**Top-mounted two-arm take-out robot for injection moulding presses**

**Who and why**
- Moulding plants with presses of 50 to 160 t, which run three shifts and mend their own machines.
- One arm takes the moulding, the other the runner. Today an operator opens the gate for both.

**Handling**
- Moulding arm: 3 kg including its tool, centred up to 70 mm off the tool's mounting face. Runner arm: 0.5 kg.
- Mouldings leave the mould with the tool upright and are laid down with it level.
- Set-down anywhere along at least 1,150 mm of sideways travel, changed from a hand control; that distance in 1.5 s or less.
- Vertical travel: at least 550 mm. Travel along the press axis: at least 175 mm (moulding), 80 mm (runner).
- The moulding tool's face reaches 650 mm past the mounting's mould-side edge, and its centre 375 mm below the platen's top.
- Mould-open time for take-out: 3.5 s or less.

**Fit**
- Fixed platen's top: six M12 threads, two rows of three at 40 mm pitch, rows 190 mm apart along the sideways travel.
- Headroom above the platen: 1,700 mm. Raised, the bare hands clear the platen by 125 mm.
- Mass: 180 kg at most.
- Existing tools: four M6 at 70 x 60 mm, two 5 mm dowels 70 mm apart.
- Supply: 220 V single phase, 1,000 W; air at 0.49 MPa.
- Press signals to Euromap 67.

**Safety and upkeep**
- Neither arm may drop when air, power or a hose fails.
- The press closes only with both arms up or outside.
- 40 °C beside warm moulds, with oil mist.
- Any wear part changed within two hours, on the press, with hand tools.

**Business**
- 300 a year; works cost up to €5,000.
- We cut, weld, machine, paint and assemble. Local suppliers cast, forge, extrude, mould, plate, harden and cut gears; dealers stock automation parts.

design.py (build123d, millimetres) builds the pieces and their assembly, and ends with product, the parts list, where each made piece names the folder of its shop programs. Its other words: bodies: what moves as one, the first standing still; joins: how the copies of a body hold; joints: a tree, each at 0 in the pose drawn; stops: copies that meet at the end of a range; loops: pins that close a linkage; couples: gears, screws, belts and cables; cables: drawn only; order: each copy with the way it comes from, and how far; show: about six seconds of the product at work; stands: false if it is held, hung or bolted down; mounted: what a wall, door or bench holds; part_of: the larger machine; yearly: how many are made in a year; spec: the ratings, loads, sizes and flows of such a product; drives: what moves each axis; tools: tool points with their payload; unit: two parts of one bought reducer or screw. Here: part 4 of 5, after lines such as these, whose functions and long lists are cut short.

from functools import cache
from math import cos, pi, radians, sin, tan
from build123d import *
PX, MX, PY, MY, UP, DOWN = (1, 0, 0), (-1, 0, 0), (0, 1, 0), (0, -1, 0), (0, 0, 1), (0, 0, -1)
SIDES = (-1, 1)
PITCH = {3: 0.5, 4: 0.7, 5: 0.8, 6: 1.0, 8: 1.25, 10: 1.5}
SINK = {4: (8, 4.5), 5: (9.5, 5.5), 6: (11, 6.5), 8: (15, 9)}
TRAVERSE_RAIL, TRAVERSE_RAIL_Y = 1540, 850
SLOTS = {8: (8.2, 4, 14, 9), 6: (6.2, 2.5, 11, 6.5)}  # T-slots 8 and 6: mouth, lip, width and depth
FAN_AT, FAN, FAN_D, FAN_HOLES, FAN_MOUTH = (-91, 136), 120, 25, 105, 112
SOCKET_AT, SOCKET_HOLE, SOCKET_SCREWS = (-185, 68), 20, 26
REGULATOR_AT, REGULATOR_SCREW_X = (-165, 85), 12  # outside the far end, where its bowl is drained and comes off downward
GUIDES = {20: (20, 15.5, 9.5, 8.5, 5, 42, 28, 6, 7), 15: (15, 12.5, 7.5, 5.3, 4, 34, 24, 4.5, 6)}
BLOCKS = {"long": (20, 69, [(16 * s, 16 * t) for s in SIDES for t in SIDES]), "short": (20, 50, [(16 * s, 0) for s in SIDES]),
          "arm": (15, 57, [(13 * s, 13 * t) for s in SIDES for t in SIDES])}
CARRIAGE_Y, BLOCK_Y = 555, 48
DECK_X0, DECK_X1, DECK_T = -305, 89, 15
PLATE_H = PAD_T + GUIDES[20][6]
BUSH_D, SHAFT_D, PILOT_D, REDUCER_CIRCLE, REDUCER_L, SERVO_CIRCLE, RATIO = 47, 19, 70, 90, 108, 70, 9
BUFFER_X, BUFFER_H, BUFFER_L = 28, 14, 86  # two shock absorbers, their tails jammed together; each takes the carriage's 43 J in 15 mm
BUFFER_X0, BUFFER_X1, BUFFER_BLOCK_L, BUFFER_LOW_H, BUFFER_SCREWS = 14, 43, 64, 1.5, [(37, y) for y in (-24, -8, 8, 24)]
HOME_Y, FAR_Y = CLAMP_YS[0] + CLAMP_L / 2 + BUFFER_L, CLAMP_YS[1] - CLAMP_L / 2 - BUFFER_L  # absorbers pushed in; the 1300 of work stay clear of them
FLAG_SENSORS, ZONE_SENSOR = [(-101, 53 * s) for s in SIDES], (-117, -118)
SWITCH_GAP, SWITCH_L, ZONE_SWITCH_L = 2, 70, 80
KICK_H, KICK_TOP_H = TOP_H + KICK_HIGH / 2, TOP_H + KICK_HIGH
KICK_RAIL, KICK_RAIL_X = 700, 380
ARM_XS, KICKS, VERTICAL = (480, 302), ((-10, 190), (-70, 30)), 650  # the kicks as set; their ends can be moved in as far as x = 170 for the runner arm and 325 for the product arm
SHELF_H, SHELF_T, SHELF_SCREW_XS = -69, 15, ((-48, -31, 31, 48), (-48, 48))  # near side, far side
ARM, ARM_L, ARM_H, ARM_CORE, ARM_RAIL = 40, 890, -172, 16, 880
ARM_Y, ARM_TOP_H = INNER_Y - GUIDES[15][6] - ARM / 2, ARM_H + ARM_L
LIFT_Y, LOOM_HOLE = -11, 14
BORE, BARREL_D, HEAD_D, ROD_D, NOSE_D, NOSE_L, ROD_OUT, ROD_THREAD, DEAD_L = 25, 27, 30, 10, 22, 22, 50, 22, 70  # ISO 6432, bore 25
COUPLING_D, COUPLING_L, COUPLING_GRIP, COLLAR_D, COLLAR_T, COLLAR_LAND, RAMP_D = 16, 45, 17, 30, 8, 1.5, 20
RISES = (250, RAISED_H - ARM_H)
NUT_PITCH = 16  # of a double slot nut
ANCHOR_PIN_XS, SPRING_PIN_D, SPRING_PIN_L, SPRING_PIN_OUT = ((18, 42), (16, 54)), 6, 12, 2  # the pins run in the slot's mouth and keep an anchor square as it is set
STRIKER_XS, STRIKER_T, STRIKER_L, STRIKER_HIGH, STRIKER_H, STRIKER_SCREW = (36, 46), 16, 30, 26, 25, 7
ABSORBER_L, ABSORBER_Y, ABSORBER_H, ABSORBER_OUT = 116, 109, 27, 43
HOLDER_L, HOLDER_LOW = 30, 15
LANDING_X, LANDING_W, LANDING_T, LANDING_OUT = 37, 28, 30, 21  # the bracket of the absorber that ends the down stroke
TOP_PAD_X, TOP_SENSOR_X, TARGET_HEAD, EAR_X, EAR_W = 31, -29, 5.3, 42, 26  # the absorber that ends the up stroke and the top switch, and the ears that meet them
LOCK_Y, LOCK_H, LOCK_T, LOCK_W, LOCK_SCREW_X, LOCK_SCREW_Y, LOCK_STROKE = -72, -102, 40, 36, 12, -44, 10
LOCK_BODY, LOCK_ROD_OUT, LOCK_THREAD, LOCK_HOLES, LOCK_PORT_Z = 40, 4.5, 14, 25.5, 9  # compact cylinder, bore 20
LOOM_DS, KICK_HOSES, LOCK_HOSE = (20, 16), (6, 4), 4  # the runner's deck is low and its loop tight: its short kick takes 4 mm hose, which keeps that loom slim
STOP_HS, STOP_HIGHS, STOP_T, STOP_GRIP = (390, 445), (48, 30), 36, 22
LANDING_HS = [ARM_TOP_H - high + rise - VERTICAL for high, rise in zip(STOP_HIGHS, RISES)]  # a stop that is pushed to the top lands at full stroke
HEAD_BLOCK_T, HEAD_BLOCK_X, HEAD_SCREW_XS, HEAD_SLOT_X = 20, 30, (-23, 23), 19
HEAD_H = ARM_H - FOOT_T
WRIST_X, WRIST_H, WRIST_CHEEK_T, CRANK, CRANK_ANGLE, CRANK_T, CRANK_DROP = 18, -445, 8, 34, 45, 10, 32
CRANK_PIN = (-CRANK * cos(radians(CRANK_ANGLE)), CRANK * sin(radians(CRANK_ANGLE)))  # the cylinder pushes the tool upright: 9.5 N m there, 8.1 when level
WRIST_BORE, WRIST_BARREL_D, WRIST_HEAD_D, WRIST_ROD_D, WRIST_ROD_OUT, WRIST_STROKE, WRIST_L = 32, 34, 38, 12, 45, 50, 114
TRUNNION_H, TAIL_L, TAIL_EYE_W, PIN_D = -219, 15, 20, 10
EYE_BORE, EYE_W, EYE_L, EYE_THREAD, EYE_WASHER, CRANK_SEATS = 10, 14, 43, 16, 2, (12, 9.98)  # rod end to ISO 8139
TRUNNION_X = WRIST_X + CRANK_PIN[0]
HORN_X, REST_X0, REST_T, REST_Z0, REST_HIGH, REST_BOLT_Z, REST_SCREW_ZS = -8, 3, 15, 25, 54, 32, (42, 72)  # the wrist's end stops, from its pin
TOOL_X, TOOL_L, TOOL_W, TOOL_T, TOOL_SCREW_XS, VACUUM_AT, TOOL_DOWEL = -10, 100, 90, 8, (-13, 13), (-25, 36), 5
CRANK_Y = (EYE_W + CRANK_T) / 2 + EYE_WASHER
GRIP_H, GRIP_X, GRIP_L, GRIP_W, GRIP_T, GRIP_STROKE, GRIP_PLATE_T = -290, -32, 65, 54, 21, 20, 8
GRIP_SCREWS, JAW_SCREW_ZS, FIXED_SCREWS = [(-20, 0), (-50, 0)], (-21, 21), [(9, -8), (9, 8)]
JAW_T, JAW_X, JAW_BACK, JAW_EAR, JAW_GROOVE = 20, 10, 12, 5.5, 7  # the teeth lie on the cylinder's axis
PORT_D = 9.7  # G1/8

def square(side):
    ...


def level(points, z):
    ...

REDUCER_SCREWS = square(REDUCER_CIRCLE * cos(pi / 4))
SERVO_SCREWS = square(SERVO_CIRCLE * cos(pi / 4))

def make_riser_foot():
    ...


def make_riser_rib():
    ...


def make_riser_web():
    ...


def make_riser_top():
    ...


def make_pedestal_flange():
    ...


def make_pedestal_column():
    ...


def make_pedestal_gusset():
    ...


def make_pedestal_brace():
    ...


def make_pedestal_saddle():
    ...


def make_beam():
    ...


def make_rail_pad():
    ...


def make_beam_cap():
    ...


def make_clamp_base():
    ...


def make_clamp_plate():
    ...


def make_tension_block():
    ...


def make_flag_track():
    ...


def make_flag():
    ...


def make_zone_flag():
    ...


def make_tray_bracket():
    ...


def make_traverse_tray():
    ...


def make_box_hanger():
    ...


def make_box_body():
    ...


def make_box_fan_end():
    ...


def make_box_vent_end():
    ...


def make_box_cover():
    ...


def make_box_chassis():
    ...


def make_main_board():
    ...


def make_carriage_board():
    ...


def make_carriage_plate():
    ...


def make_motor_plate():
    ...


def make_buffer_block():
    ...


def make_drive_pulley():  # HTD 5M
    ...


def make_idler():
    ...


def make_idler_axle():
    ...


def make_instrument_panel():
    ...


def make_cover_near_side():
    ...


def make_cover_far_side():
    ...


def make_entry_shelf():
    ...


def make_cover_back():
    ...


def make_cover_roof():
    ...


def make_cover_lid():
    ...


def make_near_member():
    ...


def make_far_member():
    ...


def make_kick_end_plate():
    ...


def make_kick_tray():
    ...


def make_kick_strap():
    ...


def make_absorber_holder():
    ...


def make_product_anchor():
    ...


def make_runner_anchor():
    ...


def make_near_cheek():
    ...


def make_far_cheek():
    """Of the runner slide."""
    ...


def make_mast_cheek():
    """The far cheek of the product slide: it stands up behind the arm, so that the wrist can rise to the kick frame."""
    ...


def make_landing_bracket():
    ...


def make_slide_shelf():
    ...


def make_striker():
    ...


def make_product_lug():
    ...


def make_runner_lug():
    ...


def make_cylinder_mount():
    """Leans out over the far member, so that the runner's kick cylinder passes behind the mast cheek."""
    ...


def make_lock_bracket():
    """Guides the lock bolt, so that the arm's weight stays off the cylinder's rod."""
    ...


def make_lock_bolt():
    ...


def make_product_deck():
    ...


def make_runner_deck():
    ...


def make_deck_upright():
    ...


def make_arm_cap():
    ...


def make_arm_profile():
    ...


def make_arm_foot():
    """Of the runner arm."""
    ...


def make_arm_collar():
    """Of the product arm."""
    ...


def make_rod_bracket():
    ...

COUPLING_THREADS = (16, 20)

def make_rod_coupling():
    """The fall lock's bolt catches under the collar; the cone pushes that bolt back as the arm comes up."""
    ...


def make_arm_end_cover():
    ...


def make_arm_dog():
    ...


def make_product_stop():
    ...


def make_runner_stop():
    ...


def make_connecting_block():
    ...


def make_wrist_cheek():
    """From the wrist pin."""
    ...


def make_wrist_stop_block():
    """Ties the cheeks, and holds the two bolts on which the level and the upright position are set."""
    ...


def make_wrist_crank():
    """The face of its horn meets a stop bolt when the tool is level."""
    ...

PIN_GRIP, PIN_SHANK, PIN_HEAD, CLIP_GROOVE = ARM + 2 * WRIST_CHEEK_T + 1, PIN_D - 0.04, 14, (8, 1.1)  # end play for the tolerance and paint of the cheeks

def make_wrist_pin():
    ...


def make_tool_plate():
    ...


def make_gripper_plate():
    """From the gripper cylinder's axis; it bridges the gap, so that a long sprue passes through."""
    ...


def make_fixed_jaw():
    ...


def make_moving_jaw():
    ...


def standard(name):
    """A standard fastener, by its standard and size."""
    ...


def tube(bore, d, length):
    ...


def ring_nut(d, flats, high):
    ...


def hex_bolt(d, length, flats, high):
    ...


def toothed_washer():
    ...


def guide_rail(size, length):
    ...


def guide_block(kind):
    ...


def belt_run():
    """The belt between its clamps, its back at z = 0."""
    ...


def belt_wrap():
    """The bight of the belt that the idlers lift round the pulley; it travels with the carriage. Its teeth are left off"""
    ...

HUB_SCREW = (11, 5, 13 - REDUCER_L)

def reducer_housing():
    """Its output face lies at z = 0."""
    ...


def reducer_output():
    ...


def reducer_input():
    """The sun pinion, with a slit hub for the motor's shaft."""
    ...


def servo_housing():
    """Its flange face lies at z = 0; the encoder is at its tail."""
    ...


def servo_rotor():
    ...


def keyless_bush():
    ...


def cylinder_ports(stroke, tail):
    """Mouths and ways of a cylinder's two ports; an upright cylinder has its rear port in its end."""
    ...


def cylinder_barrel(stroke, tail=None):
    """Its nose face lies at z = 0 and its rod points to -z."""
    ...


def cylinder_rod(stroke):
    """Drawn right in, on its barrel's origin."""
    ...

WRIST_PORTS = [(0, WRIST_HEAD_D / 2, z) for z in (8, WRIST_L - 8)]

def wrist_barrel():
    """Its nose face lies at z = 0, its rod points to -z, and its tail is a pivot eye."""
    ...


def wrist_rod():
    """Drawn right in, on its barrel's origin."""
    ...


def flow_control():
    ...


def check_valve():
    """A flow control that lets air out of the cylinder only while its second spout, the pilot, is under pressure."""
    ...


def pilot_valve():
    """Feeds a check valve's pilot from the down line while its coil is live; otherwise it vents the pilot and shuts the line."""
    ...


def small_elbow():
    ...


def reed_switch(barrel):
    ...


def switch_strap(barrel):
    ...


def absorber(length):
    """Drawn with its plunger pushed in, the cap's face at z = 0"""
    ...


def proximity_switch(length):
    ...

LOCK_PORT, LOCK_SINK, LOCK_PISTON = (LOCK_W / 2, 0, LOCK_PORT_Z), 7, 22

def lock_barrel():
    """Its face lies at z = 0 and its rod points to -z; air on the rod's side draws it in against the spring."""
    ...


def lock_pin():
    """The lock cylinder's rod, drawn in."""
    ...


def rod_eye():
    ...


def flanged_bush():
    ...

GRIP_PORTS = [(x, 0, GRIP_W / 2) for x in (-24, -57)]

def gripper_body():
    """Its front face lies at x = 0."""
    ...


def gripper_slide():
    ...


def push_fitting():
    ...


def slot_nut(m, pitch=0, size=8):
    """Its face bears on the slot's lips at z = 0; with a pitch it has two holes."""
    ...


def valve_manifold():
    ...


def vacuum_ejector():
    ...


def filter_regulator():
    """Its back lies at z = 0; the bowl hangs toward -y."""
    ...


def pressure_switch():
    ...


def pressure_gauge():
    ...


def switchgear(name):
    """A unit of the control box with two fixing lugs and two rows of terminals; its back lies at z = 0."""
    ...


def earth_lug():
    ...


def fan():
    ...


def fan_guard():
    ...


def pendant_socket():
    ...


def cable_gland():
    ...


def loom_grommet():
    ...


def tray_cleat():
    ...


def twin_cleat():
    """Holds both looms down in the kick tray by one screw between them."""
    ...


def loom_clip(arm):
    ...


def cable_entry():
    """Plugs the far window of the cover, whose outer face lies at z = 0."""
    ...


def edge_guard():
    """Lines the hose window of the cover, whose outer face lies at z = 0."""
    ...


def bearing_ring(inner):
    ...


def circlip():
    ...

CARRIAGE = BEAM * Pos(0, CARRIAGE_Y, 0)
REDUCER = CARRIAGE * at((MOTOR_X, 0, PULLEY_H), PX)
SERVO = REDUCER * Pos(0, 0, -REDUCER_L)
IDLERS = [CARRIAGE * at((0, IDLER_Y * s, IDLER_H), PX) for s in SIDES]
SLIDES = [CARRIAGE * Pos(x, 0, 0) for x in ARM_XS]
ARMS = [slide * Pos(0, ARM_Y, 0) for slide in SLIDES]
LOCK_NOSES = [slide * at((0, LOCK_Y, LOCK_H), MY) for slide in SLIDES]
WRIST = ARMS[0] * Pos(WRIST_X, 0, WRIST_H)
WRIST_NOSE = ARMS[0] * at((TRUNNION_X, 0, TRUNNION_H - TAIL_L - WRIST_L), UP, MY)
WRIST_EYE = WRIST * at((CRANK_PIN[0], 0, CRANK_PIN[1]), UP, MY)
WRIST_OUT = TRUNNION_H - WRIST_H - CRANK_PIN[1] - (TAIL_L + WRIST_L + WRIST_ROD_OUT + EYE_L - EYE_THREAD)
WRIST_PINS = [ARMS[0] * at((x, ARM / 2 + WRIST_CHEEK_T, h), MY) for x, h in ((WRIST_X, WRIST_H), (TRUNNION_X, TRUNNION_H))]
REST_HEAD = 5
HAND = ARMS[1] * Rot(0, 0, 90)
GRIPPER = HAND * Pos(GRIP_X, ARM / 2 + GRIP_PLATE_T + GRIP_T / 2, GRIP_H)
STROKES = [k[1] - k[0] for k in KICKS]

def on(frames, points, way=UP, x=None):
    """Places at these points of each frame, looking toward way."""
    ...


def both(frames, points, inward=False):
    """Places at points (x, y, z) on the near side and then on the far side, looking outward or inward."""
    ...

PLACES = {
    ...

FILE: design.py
    "Wrist stop nut": on(WRIST, [(REST_X0, CRANK_Y, REST_BOLT_Z)], MX, UP) + on(WRIST, [(REST_X0 + REST_T, 0, REST_BOLT_Z)], PX, UP),
    "Wrist pin": WRIST_PINS,
    "Wrist clip": on(WRIST_PINS, [(0, 0, PIN_GRIP)]),
    "Wrist spacer": both(ARMS[0], [(TRUNNION_X, TAIL_EYE_W / 2 + 0.05, TRUNNION_H)]),
    "Wrist barrel": [WRIST_NOSE],
    "Wrist rod": on(WRIST_NOSE, [(0, 0, -WRIST_OUT)]),
    "Wrist flow control": on(WRIST_NOSE, WRIST_PORTS, PY, UP),
    "Wrist switch": on(WRIST_NOSE, [(0, 0, z) for z in (28, 24 + WRIST_STROKE)], UP, MX),
    "Rod eye": [WRIST_EYE],
    "Rod eye nut": on(WRIST_EYE, [(0, 0, EYE_L)]),
    "Rod eye washer": both(WRIST, [(CRANK_PIN[0], EYE_W / 2, CRANK_PIN[1])]),
    "Wrist crank": on(WRIST, [(0, CRANK_Y * s, 0) for s in SIDES]),
    "Wrist bush": both(WRIST, [(0, CRANK_Y + CRANK_T / 2, 0)], True),
    "Crank pin": on(WRIST, [(CRANK_PIN[0], -18, CRANK_PIN[1])], PY),
    "Tool plate": on(WRIST, [(0, 0, -CRANK_DROP - TOOL_T)]),
    "Tool plate screw": on(WRIST, [(x, CRANK_Y * s, -CRANK_DROP - TOOL_T) for x in TOOL_SCREW_XS for s in SIDES], DOWN),
    "Vacuum elbow": on(WRIST, [(*VACUUM_AT, -CRANK_DROP)]),
    "Gripper plate": on(HAND, [(0, ARM / 2, GRIP_H)]),
    "Gripper plate screw": on(HAND, [(x, ARM / 2 + GRIP_PLATE_T, HEAD_H - HEAD_BLOCK_T / 2) for x in HEAD_SCREW_XS], PY),
    "Gripper body": [GRIPPER], "Gripper slide": [GRIPPER],
    "Gripper screw": on(GRIPPER, [(x, GRIP_T / 2 - SINK[4][1], z) for x, z in GRIP_SCREWS], PY),
    "Gripper fitting": on(GRIPPER, GRIP_PORTS),
    "Moving jaw": on(GRIPPER, [(JAW_X - GRIP_STROKE - GRIP_X, 0, 0)]),
    "Moving jaw screw": on(GRIPPER, [(JAW_X - GRIP_STROKE - GRIP_X - JAW_BACK + JAW_EAR, 0, z) for z in JAW_SCREW_ZS], PX),
    "Fixed jaw": on(HAND, [(JAW_X, ARM / 2 + GRIP_PLATE_T + JAW_T / 2, GRIP_H)]),
    "Fixed jaw screw": on(HAND, [(JAW_X + x, ARM / 2, GRIP_H + z) for x, z in FIXED_SCREWS], MY),
}
PLACES["Switch strap"], PLACES["Wrist switch strap"] = PLACES["Reed switch"], PLACES["Wrist switch"]
PLACES["Striker screw"] = on(PLACES["Striker"], [(0, STRIKER_SCREW * s, STRIKER_L - SINK[5][1]) for s in SIDES])

# Screws, rod threads and absorbers go in with medium thread-locker; not those of the covers, the earth lugs and the settings
STANDARD = {
    "ISO4762 M10x25": ["Flange screw"], "ISO4762 M8x25": ["Saddle screw"], "ISO4762 M8x20": ["Coupling screw"], "ISO4762 M8x30": ["Clamp lock screw"],
    "ISO4762 M8x35": ["Dog bolt"], "ISO4762 M8x45": ["Idler screw"], "ISO4017 M8x12": ["Switch target"],
    "ISO4762 M6x20": ["Reducer screw", "Landing screw", "Rod bracket screw"], "ISO4762 M6x25": ["Shelf screw", "Lug screw", "Buffer block screw"],
    "ISO4762 M6x30": ["Stop screw"], "ISO4762 M6x35": ["Motor plate screw"],
    "ISO7380 M6x8": ["Box screw"], "ISO7380 M6x16": ["Tray bracket screw", "Hanger screw"], "ISO7380 M6x25": ["End plate screw"],
    "ISO4762 M5x12": ["Kick block screw", "Panel screw", "Deck screw"],
    "ISO4762 M5x16": ["Clamp screw", "Kick rail screw", "Anchor screw", "End cover screw", "Gripper plate screw"],
    "ISO4762 M5x20": ["Traverse rail screw", "Carriage screw", "Kick strap screw", "Dog screw", "Fixed jaw screw"],
    "ISO4762 M5x25": ["Tension block screw", "Lock bracket screw"], "ISO4762 M5x30": ["Member screw", "Long anchor screw", "Mount screw"], "ISO4762 M5x35": ["Striker screw"],
    "ISO4762 M5x45": ["Holder screw", "Lock screw", "Arm foot screw"], "ISO4762 M5x60": ["Tension screw"], "ISO10642 M5x16": ["Tool plate screw"],
    "ISO7380 M5x8": ["Tray screw", "Kick tray screw"], "ISO7380 M5x10": ["Flag screw", "Chassis screw", "Arm cap screw", "Entry screw"],
    "ISO7380 M5x16": ["Wrist cheek screw", "Stop block screw"], "ISO7380 M5x30": ["Cleat screw"],
    "ISO4762 M4x6": ["Earth screw"], "ISO4762 M4x8": ["Switchgear screw", "Pilot valve screw"], "ISO4762 M4x10": ["Regulator screw"], "ISO4762 M4x12": ["Beam cap screw", "Track screw", "Moving jaw screw", "Arm block screw", "Hub screw"],
    "ISO4762 M4x16": ["Servo screw", "Arm rail screw"], "ISO4762 M4x20": ["Valve screw"], "ISO4762 M4x25": ["Gripper screw"],
    "ISO7380 M4x6": ["Clip screw"], "ISO7380 M4x8": ["Box cover screw", "Lid screw"], "ISO7380 M4x10": ["Cover screw", "Fan screw"],
    "ISO7380 M3x6": ["Board screw", "Socket screw"], "ISO7380 M3x8": ["Switch screw"],
    "ISO4035 M8": ["Dog nut"], "ISO4035 M10x1.25": ["Anchor inner nut", "Anchor outer nut", "Coupling nut", "Rod eye nut"], "ISO4035 M10x1": ["Gauge nut"],
    "ISO4032 M4": ["Earth nut"], "ISO4032 M5": ["Entry nut"], "ISO4035 M6": ["Wrist stop nut"], "ISO4035 M12x1": ["Flag switch nut", "Zone switch nut", "Top switch nut"],
    "ISO7089 M8": ["Idler washer"], "DIN6799 8": ["Wrist clip"], "ISO2338 10x36": ["Crank pin"],
    "CLINCH M4": ["Box nut", "Lid nut", "Clip nut", "Pilot valve nut"], "STUD M4x8": ["Earth stud"], "STANDOFF M5x10": ["Chassis standoff"], "STANDOFF M3x10": ["Board standoff"],
}
SIZE_OF = {name: size for size, names in STANDARD.items() for name in names}


def set_out(name, shape=None):
    """All copies of a piece in their places; a standard part is drawn from its size."""
    shape = shape or standard(SIZE_OF[name])
    return [place * shape for place in PLACES[name]]


if __name__ == "__main__":
    assembly = Compound(children=[
        *set_out("Riser foot", make_riser_foot()),  # Riser foot
        *set_out("Riser rib", make_riser_rib()),  # Riser rib
        *set_out("Riser web", make_riser_web()),  # Riser web
        *set_out("Riser top", make_riser_top()),  # Riser top
        *set_out("Pedestal flange", make_pedestal_flange()),  # Pedestal flange
        *set_out("Pedestal column", make_pedestal_column()),  # Pedestal column
        *set_out("Pedestal gusset", make_pedestal_gusset()),  # Pedestal gusset
        *set_out("Pedestal brace", make_pedestal_brace()),  # Pedestal brace
        *set_out("Pedestal saddle", make_pedestal_saddle()),  # Pedestal saddle
        *set_out("Flange screw"),  # Flange screw
        *set_out("Saddle screw"),  # Saddle screw
        *set_out("Beam", make_beam()),  # Beam
        *set_out("Rail pad", make_rail_pad()),  # Rail pad
        *set_out("Traverse rail", guide_rail(20, TRAVERSE_RAIL)),  # Traverse rail
        *set_out("Traverse rail screw"),  # Traverse rail screw
        *set_out("Beam cap", make_beam_cap()),  # Beam cap
        *set_out("Beam cap screw"),  # Beam cap screw
        *set_out("Clamp base", make_clamp_base()),  # Clamp base
        *set_out("Clamp plate", make_clamp_plate()),  # Clamp plate
        *set_out("Clamp screw"),  # Clamp screw
        *set_out("Clamp lock screw"),  # Clamp lock screw
        *set_out("Tension block", make_tension_block()),  # Tension block
        *set_out("Tension block screw"),  # Tension block screw
        *set_out("Tension screw"),  # Tension screw
        *set_out("Belt", belt_run()),  # Belt
        *set_out("Flag track", make_flag_track()),  # Flag track
        *set_out("Track screw"),  # Track screw
        *set_out("Flag", make_flag()),  # Flag
        *set_out("Zone flag", make_zone_flag()),  # Zone flag
        *set_out("Flag nut", slot_nut(5)),  # Flag nut
        *set_out("Flag screw"),  # Flag screw
        *set_out("Tray bracket", make_tray_bracket()),  # Tray bracket
        *set_out("Tray bracket screw"),  # Tray bracket screw
        *set_out("Traverse tray", make_traverse_tray()),  # Traverse tray
        *set_out("Tray cleat", tray_cleat()),  # Tray cleat
        *set_out("Tray screw"),  # Tray screw
        *set_out("Box hanger", make_box_hanger()),  # Box hanger
        *set_out("Hanger screw"),  # Hanger screw
        *set_out("Box screw"),  # Box screw
        *set_out("Box body", make_box_body()),  # Box body
        *set_out("Box fan end", make_box_fan_end()),  # Box fan end
        *set_out("Box vent end", make_box_vent_end()),  # Box vent end
        *set_out("Box cover", make_box_cover()),  # Box cover
        *set_out("Box nut"),  # Box nut
        *set_out("Box cover screw"),  # Box cover screw
        *set_out("Chassis standoff"),  # Chassis standoff
        *set_out("Box chassis", make_box_chassis()),  # Box chassis
        *set_out("Chassis screw"),  # Chassis screw
        *set_out("Servo amplifier", switchgear("Servo amplifier")),  # Servo amplifier
        *set_out("Power supply", switchgear("Power supply")),  # Power supply
        *set_out("Safety relay", switchgear("Safety relay")),  # Safety relay
        *set_out("Breaker", switchgear("Breaker")),  # Breaker
        *set_out("Contactor", switchgear("Contactor")),  # Contactor
        *set_out("Noise filter", switchgear("Noise filter")),  # Noise filter
        *set_out("Switchgear screw"),  # Switchgear screw
        *set_out("Earth washer", toothed_washer()),  # Earth washer
        *set_out("Earth lug", earth_lug()),  # Earth lug
        *set_out("Earth screw"),  # Earth screw
        *set_out("Earth stud"),  # Earth stud
        *set_out("Earth nut"),  # Earth nut
        *set_out("Board standoff"),  # Board standoff
        *set_out("Main board", make_main_board()),  # Main board
        *set_out("Board screw"),  # Board screw
        *set_out("Fan guard", fan_guard()),  # Fan guard
        *set_out("Fan", fan()),  # Fan
        *set_out("Fan screw"),  # Fan screw
        *set_out("Pendant socket", pendant_socket()),  # Pendant socket
        *set_out("Socket screw"),  # Socket screw
        *set_out("Cable gland", cable_gland()),  # Cable gland
        *set_out("Gland nut", ring_nut(16, 22, 5)),  # Gland nut
        *set_out("Filter regulator", filter_regulator()),  # Filter regulator
        *set_out("Regulator screw"),  # Regulator screw
        *set_out("Traverse block", guide_block("long")),  # Traverse block
        *set_out("Carriage plate", make_carriage_plate()),  # Carriage plate
        *set_out("Carriage screw"),  # Carriage screw
        *set_out("Motor plate", make_motor_plate()),  # Motor plate
        *set_out("Motor plate screw"),  # Motor plate screw
        *set_out("Reducer housing", reducer_housing()),  # Reducer housing
        *set_out("Reducer output", reducer_output()),  # Reducer output
        *set_out("Reducer input", reducer_input()),  # Reducer input
        *set_out("Reducer screw"),  # Reducer screw
        *set_out("Hub screw"),  # Hub screw
        *set_out("Servo housing", servo_housing()),  # Servo housing
        *set_out("Servo rotor", servo_rotor()),  # Servo rotor
        *set_out("Servo screw"),  # Servo screw
        *set_out("Drive pulley", make_drive_pulley()),  # Drive pulley
        *set_out("Keyless bush", keyless_bush()),  # Keyless bush
        *set_out("Belt wrap", belt_wrap()),  # Belt wrap
        *set_out("Idler", make_idler()),  # Idler
        *set_out("Idler axle", make_idler_axle()),  # Idler axle
        *set_out("Idler bearing inner ring", bearing_ring(True)),  # Idler bearing inner ring
        *set_out("Idler bearing outer ring", bearing_ring(False)),  # Idler bearing outer ring
        *set_out("Idler circlip", circlip()),  # Idler circlip
        *set_out("Idler washer"),  # Idler washer
        *set_out("Idler screw"),  # Idler screw
        *set_out("Buffer block", make_buffer_block()),  # Buffer block
        *set_out("Buffer block screw"),  # Buffer block screw
        *set_out("Traverse absorber", absorber(BUFFER_L)),  # Traverse absorber
        *set_out("Flag switch", proximity_switch(SWITCH_L)),  # Flag switch
        *set_out("Flag switch nut"),  # Flag switch nut
        *set_out("Zone switch", proximity_switch(ZONE_SWITCH_L)),  # Zone switch
        *set_out("Zone switch nut"),  # Zone switch nut
        *set_out("Valve manifold", valve_manifold()),  # Valve manifold
        *set_out("Vacuum ejector", vacuum_ejector()),  # Vacuum ejector
        *set_out("Valve screw"),  # Valve screw
        *set_out("Instrument panel", make_instrument_panel()),  # Instrument panel
        *set_out("Panel screw"),  # Panel screw
        *set_out("Pressure switch", pressure_switch()),  # Pressure switch
        *set_out("Switch screw"),  # Switch screw
        *set_out("Pressure gauge", pressure_gauge()),  # Pressure gauge
        *set_out("Gauge nut"),  # Gauge nut
        *set_out("Carriage board", make_carriage_board()),  # Carriage board
        *set_out("Cover near side", make_cover_near_side()),  # Cover near side
        *set_out("Cover far side", make_cover_far_side()),  # Cover far side
        *set_out("Edge guard", edge_guard()),  # Edge guard
        *set_out("Cable entry", cable_entry()),  # Cable entry
        *set_out("Entry shelf", make_entry_shelf()),  # Entry shelf
        *set_out("Entry cleat", tray_cleat()),  # Entry cleat
        *set_out("Entry screw"),  # Entry screw
        *set_out("Entry nut"),  # Entry nut
        *set_out("Cover back", make_cover_back()),  # Cover back
        *set_out("Cover roof", make_cover_roof()),  # Cover roof
        *set_out("Cover screw"),  # Cover screw
        *set_out("Cover lid", make_cover_lid()),  # Cover lid
        *set_out("Lid nut"),  # Lid nut
        *set_out("Lid screw"),  # Lid screw
        *set_out("Near member", make_near_member()),  # Near member
        *set_out("Far member", make_far_member()),  # Far member
        *set_out("Member screw"),  # Member screw
        *set_out("Kick rail", guide_rail(20, KICK_RAIL)),  # Kick rail
        *set_out("Kick rail screw"),  # Kick rail screw
        *set_out("Kick end plate", make_kick_end_plate()),  # Kick end plate
        *set_out("End plate screw"),  # End plate screw
        *set_out("Kick strap", make_kick_strap()),  # Kick strap
        *set_out("Kick strap screw"),  # Kick strap screw
        *set_out("Kick tray", make_kick_tray()),  # Kick tray
        *set_out("Loom cleat", twin_cleat()),  # Loom cleat
        *set_out("Cleat screw"),  # Cleat screw
        *set_out("Kick tray screw"),  # Kick tray screw
        *set_out("Absorber holder", make_absorber_holder()),  # Absorber holder
        *set_out("Holder screw"),  # Holder screw
        *set_out("Holder nut", slot_nut(5, NUT_PITCH, 6)),  # Holder nut
        *set_out("Kick absorber", absorber(ABSORBER_L)),  # Kick absorber
        *set_out("Kick absorber nut", ring_nut(20, 26, 8)),  # Kick absorber nut
        *set_out("Product anchor", make_product_anchor()),  # Product anchor
        *set_out("Runner anchor", make_runner_anchor()),  # Runner anchor
        *set_out("Long anchor screw"),  # Long anchor screw
        *set_out("Anchor screw"),  # Anchor screw
        *set_out("Anchor pin", tube(SPRING_PIN_D - 2.4, SPRING_PIN_D, SPRING_PIN_L)),  # Anchor pin
        *set_out("Anchor slot nut", slot_nut(5, size=6)),  # Anchor slot nut
        *set_out("Anchor inner nut"),  # Anchor inner nut
        *set_out("Anchor outer nut"),  # Anchor outer nut
        *set_out("Kick block", guide_block("short")),  # Kick block
        *set_out("Kick block screw"),  # Kick block screw
        *set_out("Near cheek", make_near_cheek()),  # Near cheek
        *set_out("Mast cheek", make_mast_cheek()),  # Mast cheek
        *set_out("Far cheek", make_far_cheek()),  # Far cheek
        *set_out("Slide shelf", make_slide_shelf()),  # Slide shelf
        *set_out("Shelf screw"),  # Shelf screw
        *set_out("Striker", make_striker()),  # Striker
        *set_out("Product lug", make_product_lug()),  # Product lug
        *set_out("Runner lug", make_runner_lug()),  # Runner lug
        *set_out("Lug screw"),  # Lug screw
        *set_out("Cylinder mount", make_cylinder_mount()),  # Cylinder mount
        *set_out("Mount screw"),  # Mount screw
        *set_out("Product kick barrel", cylinder_barrel(STROKES[0])),  # Product kick barrel
        *set_out("Runner kick barrel", cylinder_barrel(STROKES[1])),  # Runner kick barrel
        *set_out("Product kick rod", cylinder_rod(STROKES[0])),  # Product kick rod
        *set_out("Runner kick rod", cylinder_rod(STROKES[1])),  # Runner kick rod
        *set_out("Kick nose nut", ring_nut(NOSE_D, 30, 6)),  # Kick nose nut
        *set_out("Kick flow control", flow_control()),  # Kick flow control
        *set_out("Reed switch", reed_switch(BARREL_D)),  # Reed switch
        *set_out("Product deck", make_product_deck()),  # Product deck
        *set_out("Runner deck", make_runner_deck()),  # Runner deck
        *set_out("Deck upright", make_deck_upright()),  # Deck upright
        *set_out("Deck screw"),  # Deck screw
        *set_out("Loom clip", loom_clip(0)),  # Loom clip
        *set_out("Runner loom clip", loom_clip(1)),  # Runner loom clip
        *set_out("Clip nut"),  # Clip nut
        *set_out("Clip screw"),  # Clip screw
        *set_out("Pilot valve", pilot_valve()),  # Pilot valve
        *set_out("Pilot valve nut"),  # Pilot valve nut
        *set_out("Pilot valve screw"),  # Pilot valve screw
        *set_out("Arm block", guide_block("arm")),  # Arm block
        *set_out("Arm block screw"),  # Arm block screw
        *set_out("Lift barrel", cylinder_barrel(VERTICAL, "port")),  # Lift barrel
        *set_out("Lift rod", cylinder_rod(VERTICAL)),  # Lift rod
        *set_out("Lift nose nut", ring_nut(NOSE_D, 30, 6)),  # Lift nose nut
        *set_out("Lift check valve", check_valve()),  # Lift check valve
        *set_out("Lift flow control", flow_control()),  # Lift flow control
        *set_out("Landing bracket", make_landing_bracket()),  # Landing bracket
        *set_out("Landing screw"),  # Landing screw
        *set_out("Lift absorber", absorber(ABSORBER_L)),  # Lift absorber
        *set_out("Lift absorber nut", ring_nut(20, 26, 8)),  # Lift absorber nut
        *set_out("Top absorber", absorber(ABSORBER_L)),  # Top absorber
        *set_out("Top absorber nut", ring_nut(20, 26, 8)),  # Top absorber nut
        *set_out("Top switch", proximity_switch(SWITCH_L)),  # Top switch
        *set_out("Top switch nut"),  # Top switch nut
        *set_out("Lock bracket", make_lock_bracket()),  # Lock bracket
        *set_out("Lock bracket screw"),  # Lock bracket screw
        *set_out("Lock barrel", lock_barrel()),  # Lock barrel
        *set_out("Lock pin", lock_pin()),  # Lock pin
        *set_out("Lock bolt", make_lock_bolt()),  # Lock bolt
        *set_out("Lock screw"),  # Lock screw
        *set_out("Lock elbow", small_elbow()),  # Lock elbow
        *set_out("Arm profile", make_arm_profile()),  # Arm profile
        *set_out("Arm rail", guide_rail(15, ARM_RAIL)),  # Arm rail
        *set_out("Arm rail screw"),  # Arm rail screw
        *set_out("Arm collar", make_arm_collar()),  # Arm collar
        *set_out("Arm foot", make_arm_foot()),  # Arm foot
        *set_out("Connecting block", make_connecting_block()),  # Connecting block
        *set_out("Arm foot screw"),  # Arm foot screw
        *set_out("Rod coupling", make_rod_coupling()),  # Rod coupling
        *set_out("Coupling nut"),  # Coupling nut
        *set_out("Coupling screw"),  # Coupling screw
        *set_out("Switch target"),  # Switch target
        *set_out("Arm cap", make_arm_cap()),  # Arm cap
        *set_out("Arm cap nut", slot_nut(5)),  # Arm cap nut
        *set_out("Arm cap screw"),  # Arm cap screw
        *set_out("Arm end cover", make_arm_end_cover()),  # Arm end cover
        *set_out("End cover screw"),  # End cover screw
        *set_out("Arm dog", make_arm_dog()),  # Arm dog
        *set_out("Dog screw"),  # Dog screw
        *set_out("Loom grommet", loom_grommet()),  # Loom grommet
        *set_out("Dog bolt"),  # Dog bolt
        *set_out("Dog nut"),  # Dog nut
        *set_out("Product stop", make_product_stop()),  # Product stop
        *set_out("Runner stop", make_runner_stop()),  # Runner stop
        *set_out("Stop nut", slot_nut(6, NUT_PITCH)),  # Stop nut
        *set_out("Stop screw"),  # Stop screw
        *set_out("Wrist cheek", make_wrist_cheek()),  # Wrist cheek
        *set_out("Wrist cheek screw"),  # Wrist cheek screw
        *set_out("Rod bracket", make_rod_bracket()),  # Rod bracket
        *set_out("Rod bracket screw"),  # Rod bracket screw
        *set_out("Wrist stop block", make_wrist_stop_block()),  # Wrist stop block
        *set_out("Stop block screw"),  # Stop block screw
        *set_out("Wrist stop bolt", hex_bolt(6, 20, 10, REST_HEAD)),  # Wrist stop bolt
        *set_out("Wrist stop nut"),  # Wrist stop nut
        *set_out("Wrist pin", make_wrist_pin()),  # Wrist pin
        *set_out("Wrist clip"),  # Wrist clip
        *set_out("Wrist spacer", tube(PIN_D + 0.2, 16, (ARM - TAIL_EYE_W) / 2 - 0.1)),  # Wrist spacer
        *set_out("Wrist barrel", wrist_barrel()),  # Wrist barrel
        *set_out("Wrist rod", wrist_rod()),  # Wrist rod
        *set_out("Wrist flow control", flow_control()),  # Wrist flow control
        *set_out("Wrist switch", reed_switch(WRIST_BARREL_D)),  # Wrist switch
        *set_out("Wrist switch strap", switch_strap(WRIST_BARREL_D)),  # Wrist switch strap
        *set_out("Rod eye", rod_eye()),  # Rod eye
        *set_out("Rod eye nut"),  # Rod eye nut
        *set_out("Rod eye washer", tube(EYE_BORE + 0.1, 16, EYE_WASHER)),  # Rod eye washer
        *set_out("Wrist crank", make_wrist_crank()),  # Wrist crank
        *set_out("Wrist bush", flanged_bush()),  # Wrist bush
        *set_out("Crank pin"),  # Crank pin
        *set_out("Tool plate", make_tool_plate()),  # Tool plate
        *set_out("Tool plate screw"),  # Tool plate screw
        *set_out("Vacuum elbow", flow_control()),  # Vacuum elbow
        *set_out("Gripper plate", make_gripper_plate()),  # Gripper plate
        *set_out("Gripper plate screw"),  # Gripper plate screw
        *set_out("Gripper body", gripper_body()),  # Gripper body
        *set_out("Gripper slide", gripper_slide()),  # Gripper slide
        *set_out("Gripper screw"),  # Gripper screw
        *set_out("Gripper fitting", push_fitting()),  # Gripper fitting
        *set_out("Moving jaw", make_moving_jaw()),  # Moving jaw
        *set_out("Moving jaw screw"),  # Moving jaw screw
        *set_out("Fixed jaw", make_fixed_jaw()),  # Fixed jaw
        *set_out("Fixed jaw screw"),  # Fixed jaw screw
        *set_out("Switch strap", switch_strap(BARREL_D)),  # Switch strap
        *set_out("Striker screw"),  # Striker screw
    ])


def copies(*names, arm=None):
    """The names of all copies of these pieces, or of the half that belongs to one arm."""
    found = []
    for name in names:
        every = [f"{name}-{k + 1}" for k in range(len(PLACES[name]))]
        found += every if arm is None else every[arm * len(every) // 2:(arm + 1) * len(every) // 2]
    return found


def place_of(copy):
    name, _, number = copy.rpartition("-")
    return PLACES[name][int(number) - 1]


def point(place):
    return [round(v, 3) for v in place.position]


def put(names, way=UP, travel=60):
    return [{"put": names, "from": list(way), "travel": travel}]


def fit(names, travel=70, sense=1):
    """Steps that bring each copy in along its own z axis, as a screw comes."""
    ways = {}
    for name in names:
        ways.setdefault(tuple(round(v * sense) for v in place_of(name).z_axis.direction), []).append(name)
    return [step for way, same in ways.items() for step in put(same, way, travel)]


def group(name, first, steps, way=UP, travel=100):
    return [{"group": name, "steps": [{"put": first}, *steps]}, *put(["@" + name], way, travel)]


def thread(male, d, pitch, start, way, length):
    """A thread that runs from start into a face that looks toward way."""
    return {"male": male, "d": d, "pitch": pitch, "from": list(start), "to": [a - b * length for a, b in zip(start, way)]}


def tapped(m, points, way, depth):
    return [thread(False, m, PITCH[m], p, way, depth) for p in points]


def bought(name, finish, grams, threads=(), **more):
    return {"bought": name, "finish": finish, "grams": grams, **({"threads": list(threads)} if threads else {}), **more}


def guide(kind, grams):
    size, _, screws = BLOCKS[kind]
    m, _, top, _, depth = GUIDES[size][4:]
    name = {"long": "EGH20CA", "short": "EGH20SA", "arm": "EGH15CA"}[kind]
    return bought(f"ball guide block {name}", "steel", grams, tapped(m, level(screws, top), UP, depth))


def cylinder(name, stroke, finish, tail=None):
    unit = f"air cylinder {BORE} x {stroke}, ISO 6432, cushioned, 0.8 MPa"
    threads = [thread(True, NOSE_D, 1.5, (0, 0, 0), UP, NOSE_L)] + [thread(False, PORT_D, G_PITCH, mouth, way, 7) for mouth, way in cylinder_ports(stroke, tail)]
    return {f"{name} barrel": bought(unit, finish, 130 + round(0.35 * stroke), threads),
            f"{name} rod": bought(unit, "chrome", 80 + round(0.62 * stroke), [thread(True, ROD_D, 1.25, (0, 0, ROD_THREAD - ROD_OUT), UP, ROD_THREAD)])}


def bought_slot_nut(m, size, grams, pitch=0):
    _, lip, _, depth = SLOTS[size]
    return bought("double " * bool(pitch) + f"slot nut {size}, M{m}", "zinc steel", grams, tapped(m, [(x, 0, lip - 0.5) for x in sorted({-pitch / 2, pitch / 2})], UP, depth - 1))


def bought_absorber(rating, length, grams):
    return bought(f"shock absorber M20x1.5, {rating}", "blackened steel", grams, [thread(True, 20, 1.5, (0, 0, -14), UP, length - 14)])


def bought_switch(length, grams):
    return bought(f"inductive proximity switch M12 x {length}, 24 V, PNP, sensing range 4", "steel", grams, [thread(True, 12, 1, (0, 0, length), UP, length)])


def thin_nut(d, pitch, high, finish="zinc steel", grams=14):
    return bought(f"lock nut M{d}x{pitch}", finish, grams, [thread(False, d, pitch, (0, 0, high), UP, high)])


G_PITCH = 0.907
S235, DC01, ALU, PROFILE = "mild steel S235", "steel DC01", "aluminium 6061-T6", "aluminium 6063-T6"
GREY, GREEN, BLACK, DARK, BRIGHT = "#dcd8d6 paint", "#2fbf5c paint", "#202022 paint", "#4e4f52 paint", "aluminium"
MADE = {
    (S235, GREY): ["Riser foot", "Riser rib", "Riser web", "Riser top", "Pedestal flange", "Pedestal column", "Pedestal gusset", "Pedestal brace", "Pedestal saddle", "Beam", "Rail pad"],
    (S235, BLACK): ["Tray bracket", "Box hanger", "Kick strap"],
    (S235, "blackened steel"): ["Clamp base", "Clamp plate", "Tension block", "Buffer block", "Striker"],
    ("steel C45", "zinc steel"): ["Idler axle", "Rod coupling", "Lock bolt", "Wrist pin"],
    (DC01, GREY): ["Box body", "Box fan end", "Box vent end", "Box cover", "Cover near side", "Cover far side", "Entry shelf", "Cover back", "Cover roof", "Cover lid"],
    (DC01, GREEN): ["Traverse tray", "Kick tray", "Product deck", "Runner deck", "Deck upright", "Arm cap"],
    (DC01, "zinc steel"): ["Flag", "Zone flag", "Box chassis", "Instrument panel"],
    ("ABS", "#1fa552 plastic"): ["Beam cap"],
    (PROFILE, BRIGHT): ["Flag track"], (PROFILE, GREY): ["Near member", "Far member"], (PROFILE, "#66686b paint"): ["Arm profile"],
    (ALU, GREEN): ["Kick end plate"],
    (ALU, BRIGHT): ["Carriage plate", "Motor plate", "Drive pulley", "Idler", "Product anchor", "Runner anchor", "Arm collar", "Arm foot", "Arm end cover", "Arm dog", "Product stop", "Runner stop",
                    "Tool plate", "Fixed jaw", "Moving jaw"],
    (ALU, DARK): ["Absorber holder", "Near cheek", "Mast cheek", "Far cheek", "Slide shelf", "Landing bracket", "Product lug", "Runner lug", "Cylinder mount", "Lock bracket",
                  "Connecting block", "Wrist cheek", "Rod bracket", "Wrist stop block", "Wrist crank", "Gripper plate"],
    ("FR4", "green plastic"): ["Main board", "Carriage board"],
}
FINE_THREADS = {
    "Carriage plate": [thread(False, 12, 1, p, UP, DECK_T) for p in level([*FLAG_SENSORS, ZONE_SENSOR], DECK_T)],
    "Buffer block": [thread(False, 20, 1.5, (0, BUFFER_BLOCK_L / 2, 0), PY, BUFFER_BLOCK_L)],
    "Landing bracket": [thread(False, 20, 1.5, (0, 0, LANDING_T), UP, LANDING_T)],
    "Rod coupling": [thread(False, ROD_D, 1.25, (0, 0, COUPLING_L), UP, COUPLING_THREADS[1]), *tapped(8, [(0, 0, 0)], DOWN, COUPLING_THREADS[0])],
    "Absorber holder": [thread(False, 20, 1.5, (HOLDER_L / 2, 0, 0), PX, HOLDER_L)],
    "Slide shelf": [thread(False, 20, 1.5, (TOP_PAD_X, LIFT_Y, SHELF_T), UP, SHELF_T), thread(False, 12, 1, (TOP_SENSOR_X, LIFT_Y, SHELF_T), UP, SHELF_T)],
}
BELT, REDUCER_UNIT = "timing belt HTD 5M-25, polyurethane with steel cords, open length of 1820", "planetary reducer 9:1, frame C, shaft 19"
SERVO_UNIT, LOCK_UNIT = "AC servo motor 220 V 400 W 1.27 N m 3000 rpm with encoder", "compact single-acting air cylinder 20 x 10, spring extends, rod M8"
GRIPPER_UNIT, WRIST_UNIT = "twin-rod air cylinder 16 x 20 with reed switch", f"air cylinder {WRIST_BORE} x {WRIST_STROKE} with pivot eye, cushioned, 0.8 MPa"
FLOW_CONTROL = bought("flow control elbow G1/8, push-in", "black plastic", 18, [thread(True, PORT_D, G_PITCH, (0, 0, 0), UP, 6)])
ABSORBER, TIE = bought_absorber("stroke 30", ABSORBER_L, 220), bought("cable tie 5 x 150", "black plastic", 1, material="PA6", flexible=True)
LOOM_CLIPS = ("Loom clip", "Runner loom clip")
BOUGHT = {
    "Traverse rail": bought("ball guide rail EGR20, 1540 long", "steel", 3200), "Kick rail": bought("ball guide rail EGR20, 700 long", "steel", 1460),
    "Arm rail": bought("ball guide rail EGR15U, 880 long", "steel", 1100),
    "Traverse block": guide("long", 240), "Kick block": guide("short", 150), "Arm block": guide("arm", 150),
    "Belt": bought(BELT, "#e6e3e0 plastic", 260, material="TPU"), "Belt wrap": bought(BELT, "#e6e3e0 plastic", 40, material="TPU"),
    **dict.fromkeys(("Flag nut", "Arm cap nut"), bought_slot_nut(5, 8, 7)), "Stop nut": bought_slot_nut(6, 8, 17, NUT_PITCH),
    "Holder nut": bought_slot_nut(5, 6, 10, NUT_PITCH), "Anchor slot nut": bought_slot_nut(5, 6, 5),
    "Safety relay": bought("two-channel safety relay 24 V with monitored reset, one instant and one 0.5 s delayed output", "yellow plastic", 220),
    "Earth washer": bought("toothed lock washer M4, DIN 6798 A", "zinc steel", 0.1),
    "Servo amplifier": bought("servo amplifier 220 V 400 W with braking resistor, dynamic brake, safe torque off and limit inputs", "black plastic", 1200), "Power supply": bought("power supply 220 V to 24 V 4.5 A with overload cut-out", "aluminium", 600),
    "Breaker": bought("circuit breaker 2-pole 230 V 10 A", "white plastic", 220), "Contactor": bought("contactor 230 V 9 A with mirror contact, coil 24 V DC", "grey plastic", 380),
    "Earth lug": bought("crimp ring terminal M4 for the earth wire", "brass", 1), "Noise filter": bought("mains noise filter 250 V 6 A", "steel", 250),
    "Fan": bought("fan 120 x 25, 24 V 3 W", "#a9b8b2 plastic", 180, tapped(4, level(square(FAN_HOLES), 0), DOWN, 10)),
    "Pendant socket": bought("circular socket 20 mm, 15-pole, for the pendant and its stop button", "zinc steel", 40, tapped(3, level(square(SOCKET_SCREWS), 0), DOWN, 4)),
    "Cable gland": bought("cable gland M16 for 4 to 10 mm", "grey plastic", 8, [thread(True, 16, 1.5, (0, 0, 0), UP, 8)]), "Gland nut": thin_nut(16, 1.5, 5, "grey plastic", 2),
    "Fan guard": bought("wire finger guard for a 120 fan", "zinc steel", 25),
    "Loom grommet": bought("rubber sleeve grommet for a 14 mm hole", "black rubber", 2, material="rubber EPDM"),
    "Edge guard": bought("rubber grommet strip for 1.5 mm sheet", "black rubber", 3, material="rubber EPDM"),
    "Cable entry": bought("slit rubber cable grommet, four-way, for a 60 x 30 window", "black rubber", 25, material="rubber EPDM"),
    **dict.fromkeys(("Tray cleat", "Entry cleat"), bought("cable clamp, four-way", "black plastic", 3, material="PA6")),
    "Loom cleat": bought("twin cable clamp for 20 and 16 mm", "black plastic", 6, material="PA6"),
    **{name: bought(f"cable clamp, P-clip {d} mm", "black plastic", 2, material="PA6") for name, d in zip(LOOM_CLIPS, LOOM_DS)},
    "Anchor pin": bought("spring pin 6 x 12, ISO 8752", "blackened steel", 1.7),
    "Reducer housing": bought(REDUCER_UNIT, "aluminium", 1400, tapped(6, level(REDUCER_SCREWS, 0), UP, 16) + tapped(4, level(SERVO_SCREWS, -REDUCER_L), DOWN, 12)),
    "Reducer output": bought(REDUCER_UNIT, "steel", 550), "Reducer input": bought(REDUCER_UNIT, "steel", 150, tapped(4, [(HUB_SCREW[0], -0.75, HUB_SCREW[2])], PY, 12)),
    "Servo housing": bought(SERVO_UNIT, "black paint", 950), "Servo rotor": bought(SERVO_UNIT, "steel", 400),
    "Keyless bush": bought("keyless clamp bush 19 x 47 (taper shaft clamp)", "steel", 240),
    "Idler bearing inner ring": {"bought": "BEARING 6001"}, "Idler bearing outer ring": {"bought": "BEARING 6001"},
    "Idler circlip": bought("circlip for a bore, 28 x 1.2, DIN 472", "blackened steel", 1.8, material="spring steel", flexible=True),
    "Traverse absorber": bought_absorber("stroke 15, 58 J", BUFFER_L, 165),
    "Flag switch": bought_switch(SWITCH_L, 45), "Top switch": bought_switch(SWITCH_L, 45), "Zone switch": bought_switch(ZONE_SWITCH_L, 50),
    "Valve manifold": bought("valve manifold, five 5/3 closed-centre double solenoid valves and three 5/2 solenoid valves, 24 V 2.5 W", "aluminium", 1900),
    "Vacuum ejector": bought("vacuum ejector with silencer", "aluminium", 150),
    "Filter regulator": bought("air filter regulator G1/4, 0.8 MPa", "grey plastic", 320, tapped(4, [(REGULATOR_SCREW_X * s, 0, 0) for s in SIDES], DOWN, 10)),
    "Pressure switch": bought("digital pressure and vacuum switch 24 V", "white plastic", 60, tapped(3, [(10 * s, 10 * s, 0) for s in SIDES], DOWN, 8)),
    "Pressure gauge": bought("pressure gauge 27 mm, 1 MPa, stem M10x1", "steel", 35, [thread(True, 10, 1, (0, 0, 0), UP, 8)]),
    **{f"{name} absorber": ABSORBER for name in ("Kick", "Lift", "Top")}, **{f"{name} absorber nut": thin_nut(20, 1.5, 8) for name in ("Kick", "Lift", "Top")},
    **cylinder("Product kick", STROKES[0], "aluminium"), **cylinder("Runner kick", STROKES[1], "aluminium"),
    **cylinder("Lift", VERTICAL, "#48484a paint", "port"),
    "Wrist barrel": bought(WRIST_UNIT, "#6c6e70 paint", 230, [thread(False, PORT_D, G_PITCH, mouth, PY, 7) for mouth in WRIST_PORTS]),
    "Wrist rod": bought(WRIST_UNIT, "chrome", 140, [thread(True, ROD_D, 1.25, (0, 0, ROD_THREAD - WRIST_ROD_OUT), UP, ROD_THREAD)]),
    "Wrist stop bolt": bought("stop bolt M6 x 20 with urethane face", "zinc steel", 6, [thread(True, 6, 1, (0, 0, 0), UP, 20)]),
    "Kick nose nut": thin_nut(NOSE_D, 1.5, 6), "Lift nose nut": thin_nut(NOSE_D, 1.5, 6),
    **{name: FLOW_CONTROL for name in PLACES if name.endswith("flow control")},
    "Lift check valve": {**FLOW_CONTROL, "bought": "flow control elbow G1/8 with pilot-operated check valve, push-in", "grams": 45},
    "Vacuum elbow": {**FLOW_CONTROL, "bought": "push-in elbow G1/8 for 6 mm tube"},
    "Pilot valve": bought("3/2 solenoid valve, direct-acting, normally closed, 24 V 2 W, push-in for 6 mm tube", "aluminium", 80),
    "Lock elbow": bought(f"push-in elbow M5 for {LOCK_HOSE} mm tube", "black plastic", 6, [thread(True, 5, 0.8, (0, 0, 0), UP, 4)]),
    **dict.fromkeys(("Reed switch", "Wrist switch"), bought("reed switch 24 V", "black plastic", 15)), "Switch strap": TIE, "Wrist switch strap": TIE,
    "Lock barrel": bought(LOCK_UNIT, "#48484a paint", 95, tapped(5, [LOCK_PORT], PX, 5)),
    "Lock pin": bought(LOCK_UNIT, "chrome", 30, [thread(True, 8, 1.25, (0, 0, -LOCK_ROD_OUT), UP, LOCK_THREAD)]),
    "Wrist spacer": bought("spacer sleeve 10 x 16 x 10", "steel", 9), "Wrist bush": bought("flanged plain bush 10 x 12 x 10", "bronze", 3, material="sintered bronze"),
    "Rod eye": bought("rod end M10x1.25, bore 10", "zinc steel", 70, [thread(False, ROD_D, 1.25, (0, 0, EYE_L), UP, 22)]),
    "Rod eye washer": bought("shim washer 10 x 16 x 2, DIN 988", "steel", 1.9),
    "Gripper body": bought(GRIPPER_UNIT, "#6c6e70 paint", 190, tapped(5, GRIP_PORTS, UP, 5)),
    "Gripper slide": bought(GRIPPER_UNIT, "aluminium", 80, tapped(4, [(10, 0, z) for z in JAW_SCREW_ZS], PX, 8)),
    "Gripper fitting": bought("push-in fitting M5 for 4 mm tube", "steel", 4, [thread(True, 5, 0.8, (0, 0, 0), UP, 4)]),
}

ARM_NAMES = ("product", "runner")
IO_STANDOFFS, IO_SCREWS = copies("Board standoff", arm=1), copies("Board screw", arm=1)
BODIES = {
    "frame": copies("Beam"),
    "carriage": copies(
        "Traverse block", "Carriage plate", "Carriage screw", "Motor plate", "Motor plate screw", "Reducer housing", "Reducer screw", "Servo housing", "Servo screw", "Belt wrap",
        "Idler axle", "Idler bearing inner ring", "Idler washer", "Idler screw", "Buffer block", "Buffer block screw", "Traverse absorber",
        "Flag switch", "Flag switch nut", "Zone switch", "Zone switch nut", "Valve manifold", "Vacuum ejector", "Valve screw",
        "Instrument panel", "Panel screw", "Pressure switch", "Switch screw", "Pressure gauge", "Gauge nut", "Carriage board",
        "Cover near side", "Cover far side", "Edge guard", "Cable entry", "Entry shelf", "Entry cleat", "Entry screw", "Entry nut", "Cover back", "Cover roof", "Cover screw", "Cover lid", "Lid nut", "Lid screw",
        "Near member", "Far member", "Member screw", "Kick rail", "Kick rail screw", "Kick end plate", "End plate screw", "Kick strap", "Kick strap screw", "Kick tray", "Loom cleat", "Cleat screw", "Kick tray screw",
        "Absorber holder", "Holder screw", "Holder nut", "Kick absorber", "Kick absorber nut", "Product anchor", "Runner anchor", "Long anchor screw", "Anchor screw", "Anchor pin", "Anchor slot nut", "Anchor inner nut", "Anchor outer nut",
        "Product kick rod", "Runner kick rod") + IO_STANDOFFS + IO_SCREWS,
    "pulley": copies("Drive pulley", "Keyless bush", "Reducer output"),
    "rotor": copies("Servo rotor", "Reducer input", "Hub screw"),
    "near idler": copies("Idler", "Idler bearing outer ring", "Idler circlip", arm=0), "far idler": copies("Idler", "Idler bearing outer ring", "Idler circlip", arm=1),
    "wrist": copies("Wrist crank", "Wrist bush", "Crank pin", "Rod eye washer", "Tool plate", "Tool plate screw", "Vacuum elbow"),
    "wrist barrel": copies("Wrist barrel", "Wrist flow control", "Wrist switch", "Wrist switch strap"), "wrist rod": copies("Wrist rod", "Rod eye", "Rod eye nut"),
    "jaw": copies("Gripper slide", "Moving jaw", "Moving jaw screw"),
}
ONLY_SLIDE = (("Mast cheek", "Product lug", "Product kick barrel", "Product deck"), ("Far cheek", "Runner lug", "Runner kick barrel", "Runner deck", "Cylinder mount", "Mount screw"))
ONLY_ARM = (("Arm collar", "Arm end cover", "End cover screw", "Wrist cheek", "Wrist cheek screw", "Rod bracket", "Rod bracket screw", "Wrist stop block", "Stop block screw",
             "Wrist stop bolt", "Wrist stop nut", "Wrist pin", "Wrist clip", "Wrist spacer"),
            ("Arm foot", "Arm dog", "Dog screw", "Dog bolt", "Dog nut", "Gripper plate", "Gripper plate screw", "Gripper body", "Gripper screw", "Gripper fitting", "Fixed jaw", "Fixed jaw screw"))
JOINTS, STOPS, DRIVES = [], [], []
PUSH, PULL = 240, 200  # N from a 25 bore at 0.49 MPa


def slide_joint(name, on_body, moves, place, axis, ends, stops, **more):
    JOINTS.append({"name": name, "type": "slide", "on": on_body, "moves": moves, "at": point(place), "axis": list(axis), "range": list(ends), **more})
    STOPS.extend({"joint": name, "at": end, "between": pair} for end, pair in zip(ends, stops))


def hinge(name, on_body, moves, place, axis, **more):
    JOINTS.append({"name": name, "type": "hinge", "on": on_body, "moves": moves, "at": point(place), "axis": list(axis), **more})

slide_joint("traverse", "frame", "carriage", CARRIAGE * Pos(0, 0, PLATE_H), PY, (HOME_Y - CARRIAGE_Y, FAR_Y - CARRIAGE_Y), [[f"Traverse absorber-{k}", f"Clamp plate-{k}"] for k in (1, 2)])
hinge("pulley", "carriage", "pulley", REDUCER, PX)
hinge("rotor", "carriage", "rotor", SERVO, PX)
hinge("near idler", "carriage", "near idler", IDLERS[0], PX)
hinge("far idler", "carriage", "far idler", IDLERS[1], PX)
DRIVES.append({"joint": "traverse", "by": ["Servo housing-1", "Servo rotor-1"], "rated": 300, "peak": 300, "speed": 1240, "brake": False})  # the amplifier's torque limit is set to the motor's rated torque
for arm, name in enumerate(ARM_NAMES):
    n, title = arm + 1, name.title()
    BODIES[f"{name} slide"] = copies(*ONLY_SLIDE[arm], LOOM_CLIPS[arm]) + copies(
        "Kick block", "Kick block screw", "Near cheek", "Slide shelf", "Shelf screw", "Striker", "Striker screw", "Lug screw", "Kick nose nut", "Kick flow control",
        "Reed switch", "Switch strap", "Deck upright", "Deck screw", "Clip nut", "Clip screw", "Pilot valve", "Pilot valve nut", "Pilot valve screw", "Arm block", "Arm block screw",
        "Lift barrel", "Lift nose nut", "Lift check valve", "Lift flow control", "Landing bracket", "Landing screw", "Lift absorber", "Lift absorber nut", "Top absorber", "Top absorber nut",
        "Top switch", "Top switch nut", "Lock bracket", "Lock bracket screw", "Lock barrel", "Lock screw", "Lock elbow", arm=arm)
    BODIES[f"{name} arm"] = copies(*ONLY_ARM[arm]) + copies(
        "Arm profile", "Arm rail", "Arm rail screw", "Connecting block", "Arm foot screw", "Lift rod", "Rod coupling", "Coupling nut", "Coupling screw", "Switch target",
        "Arm cap", "Arm cap nut", "Arm cap screw", "Loom grommet", arm=arm)
    BODIES[f"{name} stop"] = copies(f"{title} stop") + copies("Stop nut", "Stop screw", arm=arm)
    BODIES[f"{name} lock"] = copies("Lock pin", "Lock bolt", arm=arm)
    lift, stop, top, ear = [f"Lift barrel-{n}", f"Lift rod-{n}"], f"{title} stop-1", ("Arm end cover-1", "Arm dog-1")[arm], ("Rod bracket-1", "Arm foot-1")[arm]
    highest = ARM_TOP_H - STOP_HIGHS[arm] - STOP_HS[arm]
    lock = [f"Lock barrel-{n}", f"Lock pin-{n}"]
    slide_joint(f"{name} kick", "carriage", f"{name} slide", SLIDES[arm] * Pos(0, 0, KICK_H), PX, KICKS[arm], [[f"Striker-{n}", pad] for pad in copies("Kick absorber", arm=arm)])
    slide_joint(f"{name} vertical", f"{name} slide", f"{name} arm", ARMS[arm], UP, (RISES[arm] - VERTICAL, RISES[arm]), [[stop, f"Lift absorber-{n}"], [ear, f"Top absorber-{n}"]],
                after={f"{name} stop": highest})
    slide_joint(f"{name} stop", f"{name} arm", f"{name} stop", ARMS[arm] * Pos(0, 0, STOP_HS[arm]), UP, (LANDING_HS[arm] - STOP_HS[arm], highest),
                [[stop, f"Lift absorber-{n}"], [stop, top]], holds_by=[stop, f"Arm profile-{n}"])
    slide_joint(f"{name} lock", f"{name} slide", f"{name} lock", LOCK_NOSES[arm], PY, (0, LOCK_STROKE), [lock, lock])
    DRIVES += [{"joint": f"{name} kick", "by": [f"{title} kick rod-1", f"{title} kick barrel-1"], "rated": PULL, "peak": PUSH, "speed": 400},
               {"joint": f"{name} vertical", "by": lift, "rated": PULL, "peak": PUSH, "speed": 1000},  # its check valve holds the arm anywhere if a hose fails; the fall lock parks it at the top
               {"joint": f"{name} lock", "by": lock, "rated": 30, "peak": 100, "speed": 100}]  # out by its spring, back by air
WRIST_DRIVE, GRIP_DRIVE = ["Wrist barrel-1", "Wrist rod-1"], ["Gripper body-1", "Gripper slide-1"]
hinge("wrist", "product arm", "wrist", WRIST, MY, range=[0, 2 * CRANK_ANGLE])
STOPS += [{"joint": "wrist", "at": 0, "between": ["Wrist crank-2", "Wrist stop bolt-1"]}, {"joint": "wrist", "at": 2 * CRANK_ANGLE, "between": ["Tool plate-1", "Wrist stop bolt-2"]}]
hinge("wrist trunnion", "product arm", "wrist barrel", ARMS[0] * Pos(TRUNNION_X, 0, TRUNNION_H), MY)
JOINTS.append({"name": "wrist rod", "type": "slide", "on": "wrist barrel", "moves": "wrist rod", "at": point(WRIST_NOSE), "axis": list(UP)})
slide_joint("jaw", "runner arm", "jaw", GRIPPER, PY, (0, GRIP_STROKE), [GRIP_DRIVE, GRIP_DRIVE])
DRIVES += [{"joint": "wrist", "by": WRIST_DRIVE, "rated": 8, "peak": 9.5, "speed": 220}, {"joint": "jaw", "by": GRIP_DRIVE, "rated": 145, "peak": 195, "speed": 200}]


def pairs(first, second, how):
    return [[a, b, how] for a in first for b in second]


def each(first, second, how):
    return [[a, b, how] for a, b in zip(first, second)]


COVER_SIDES = copies("Cover near side", "Cover far side")
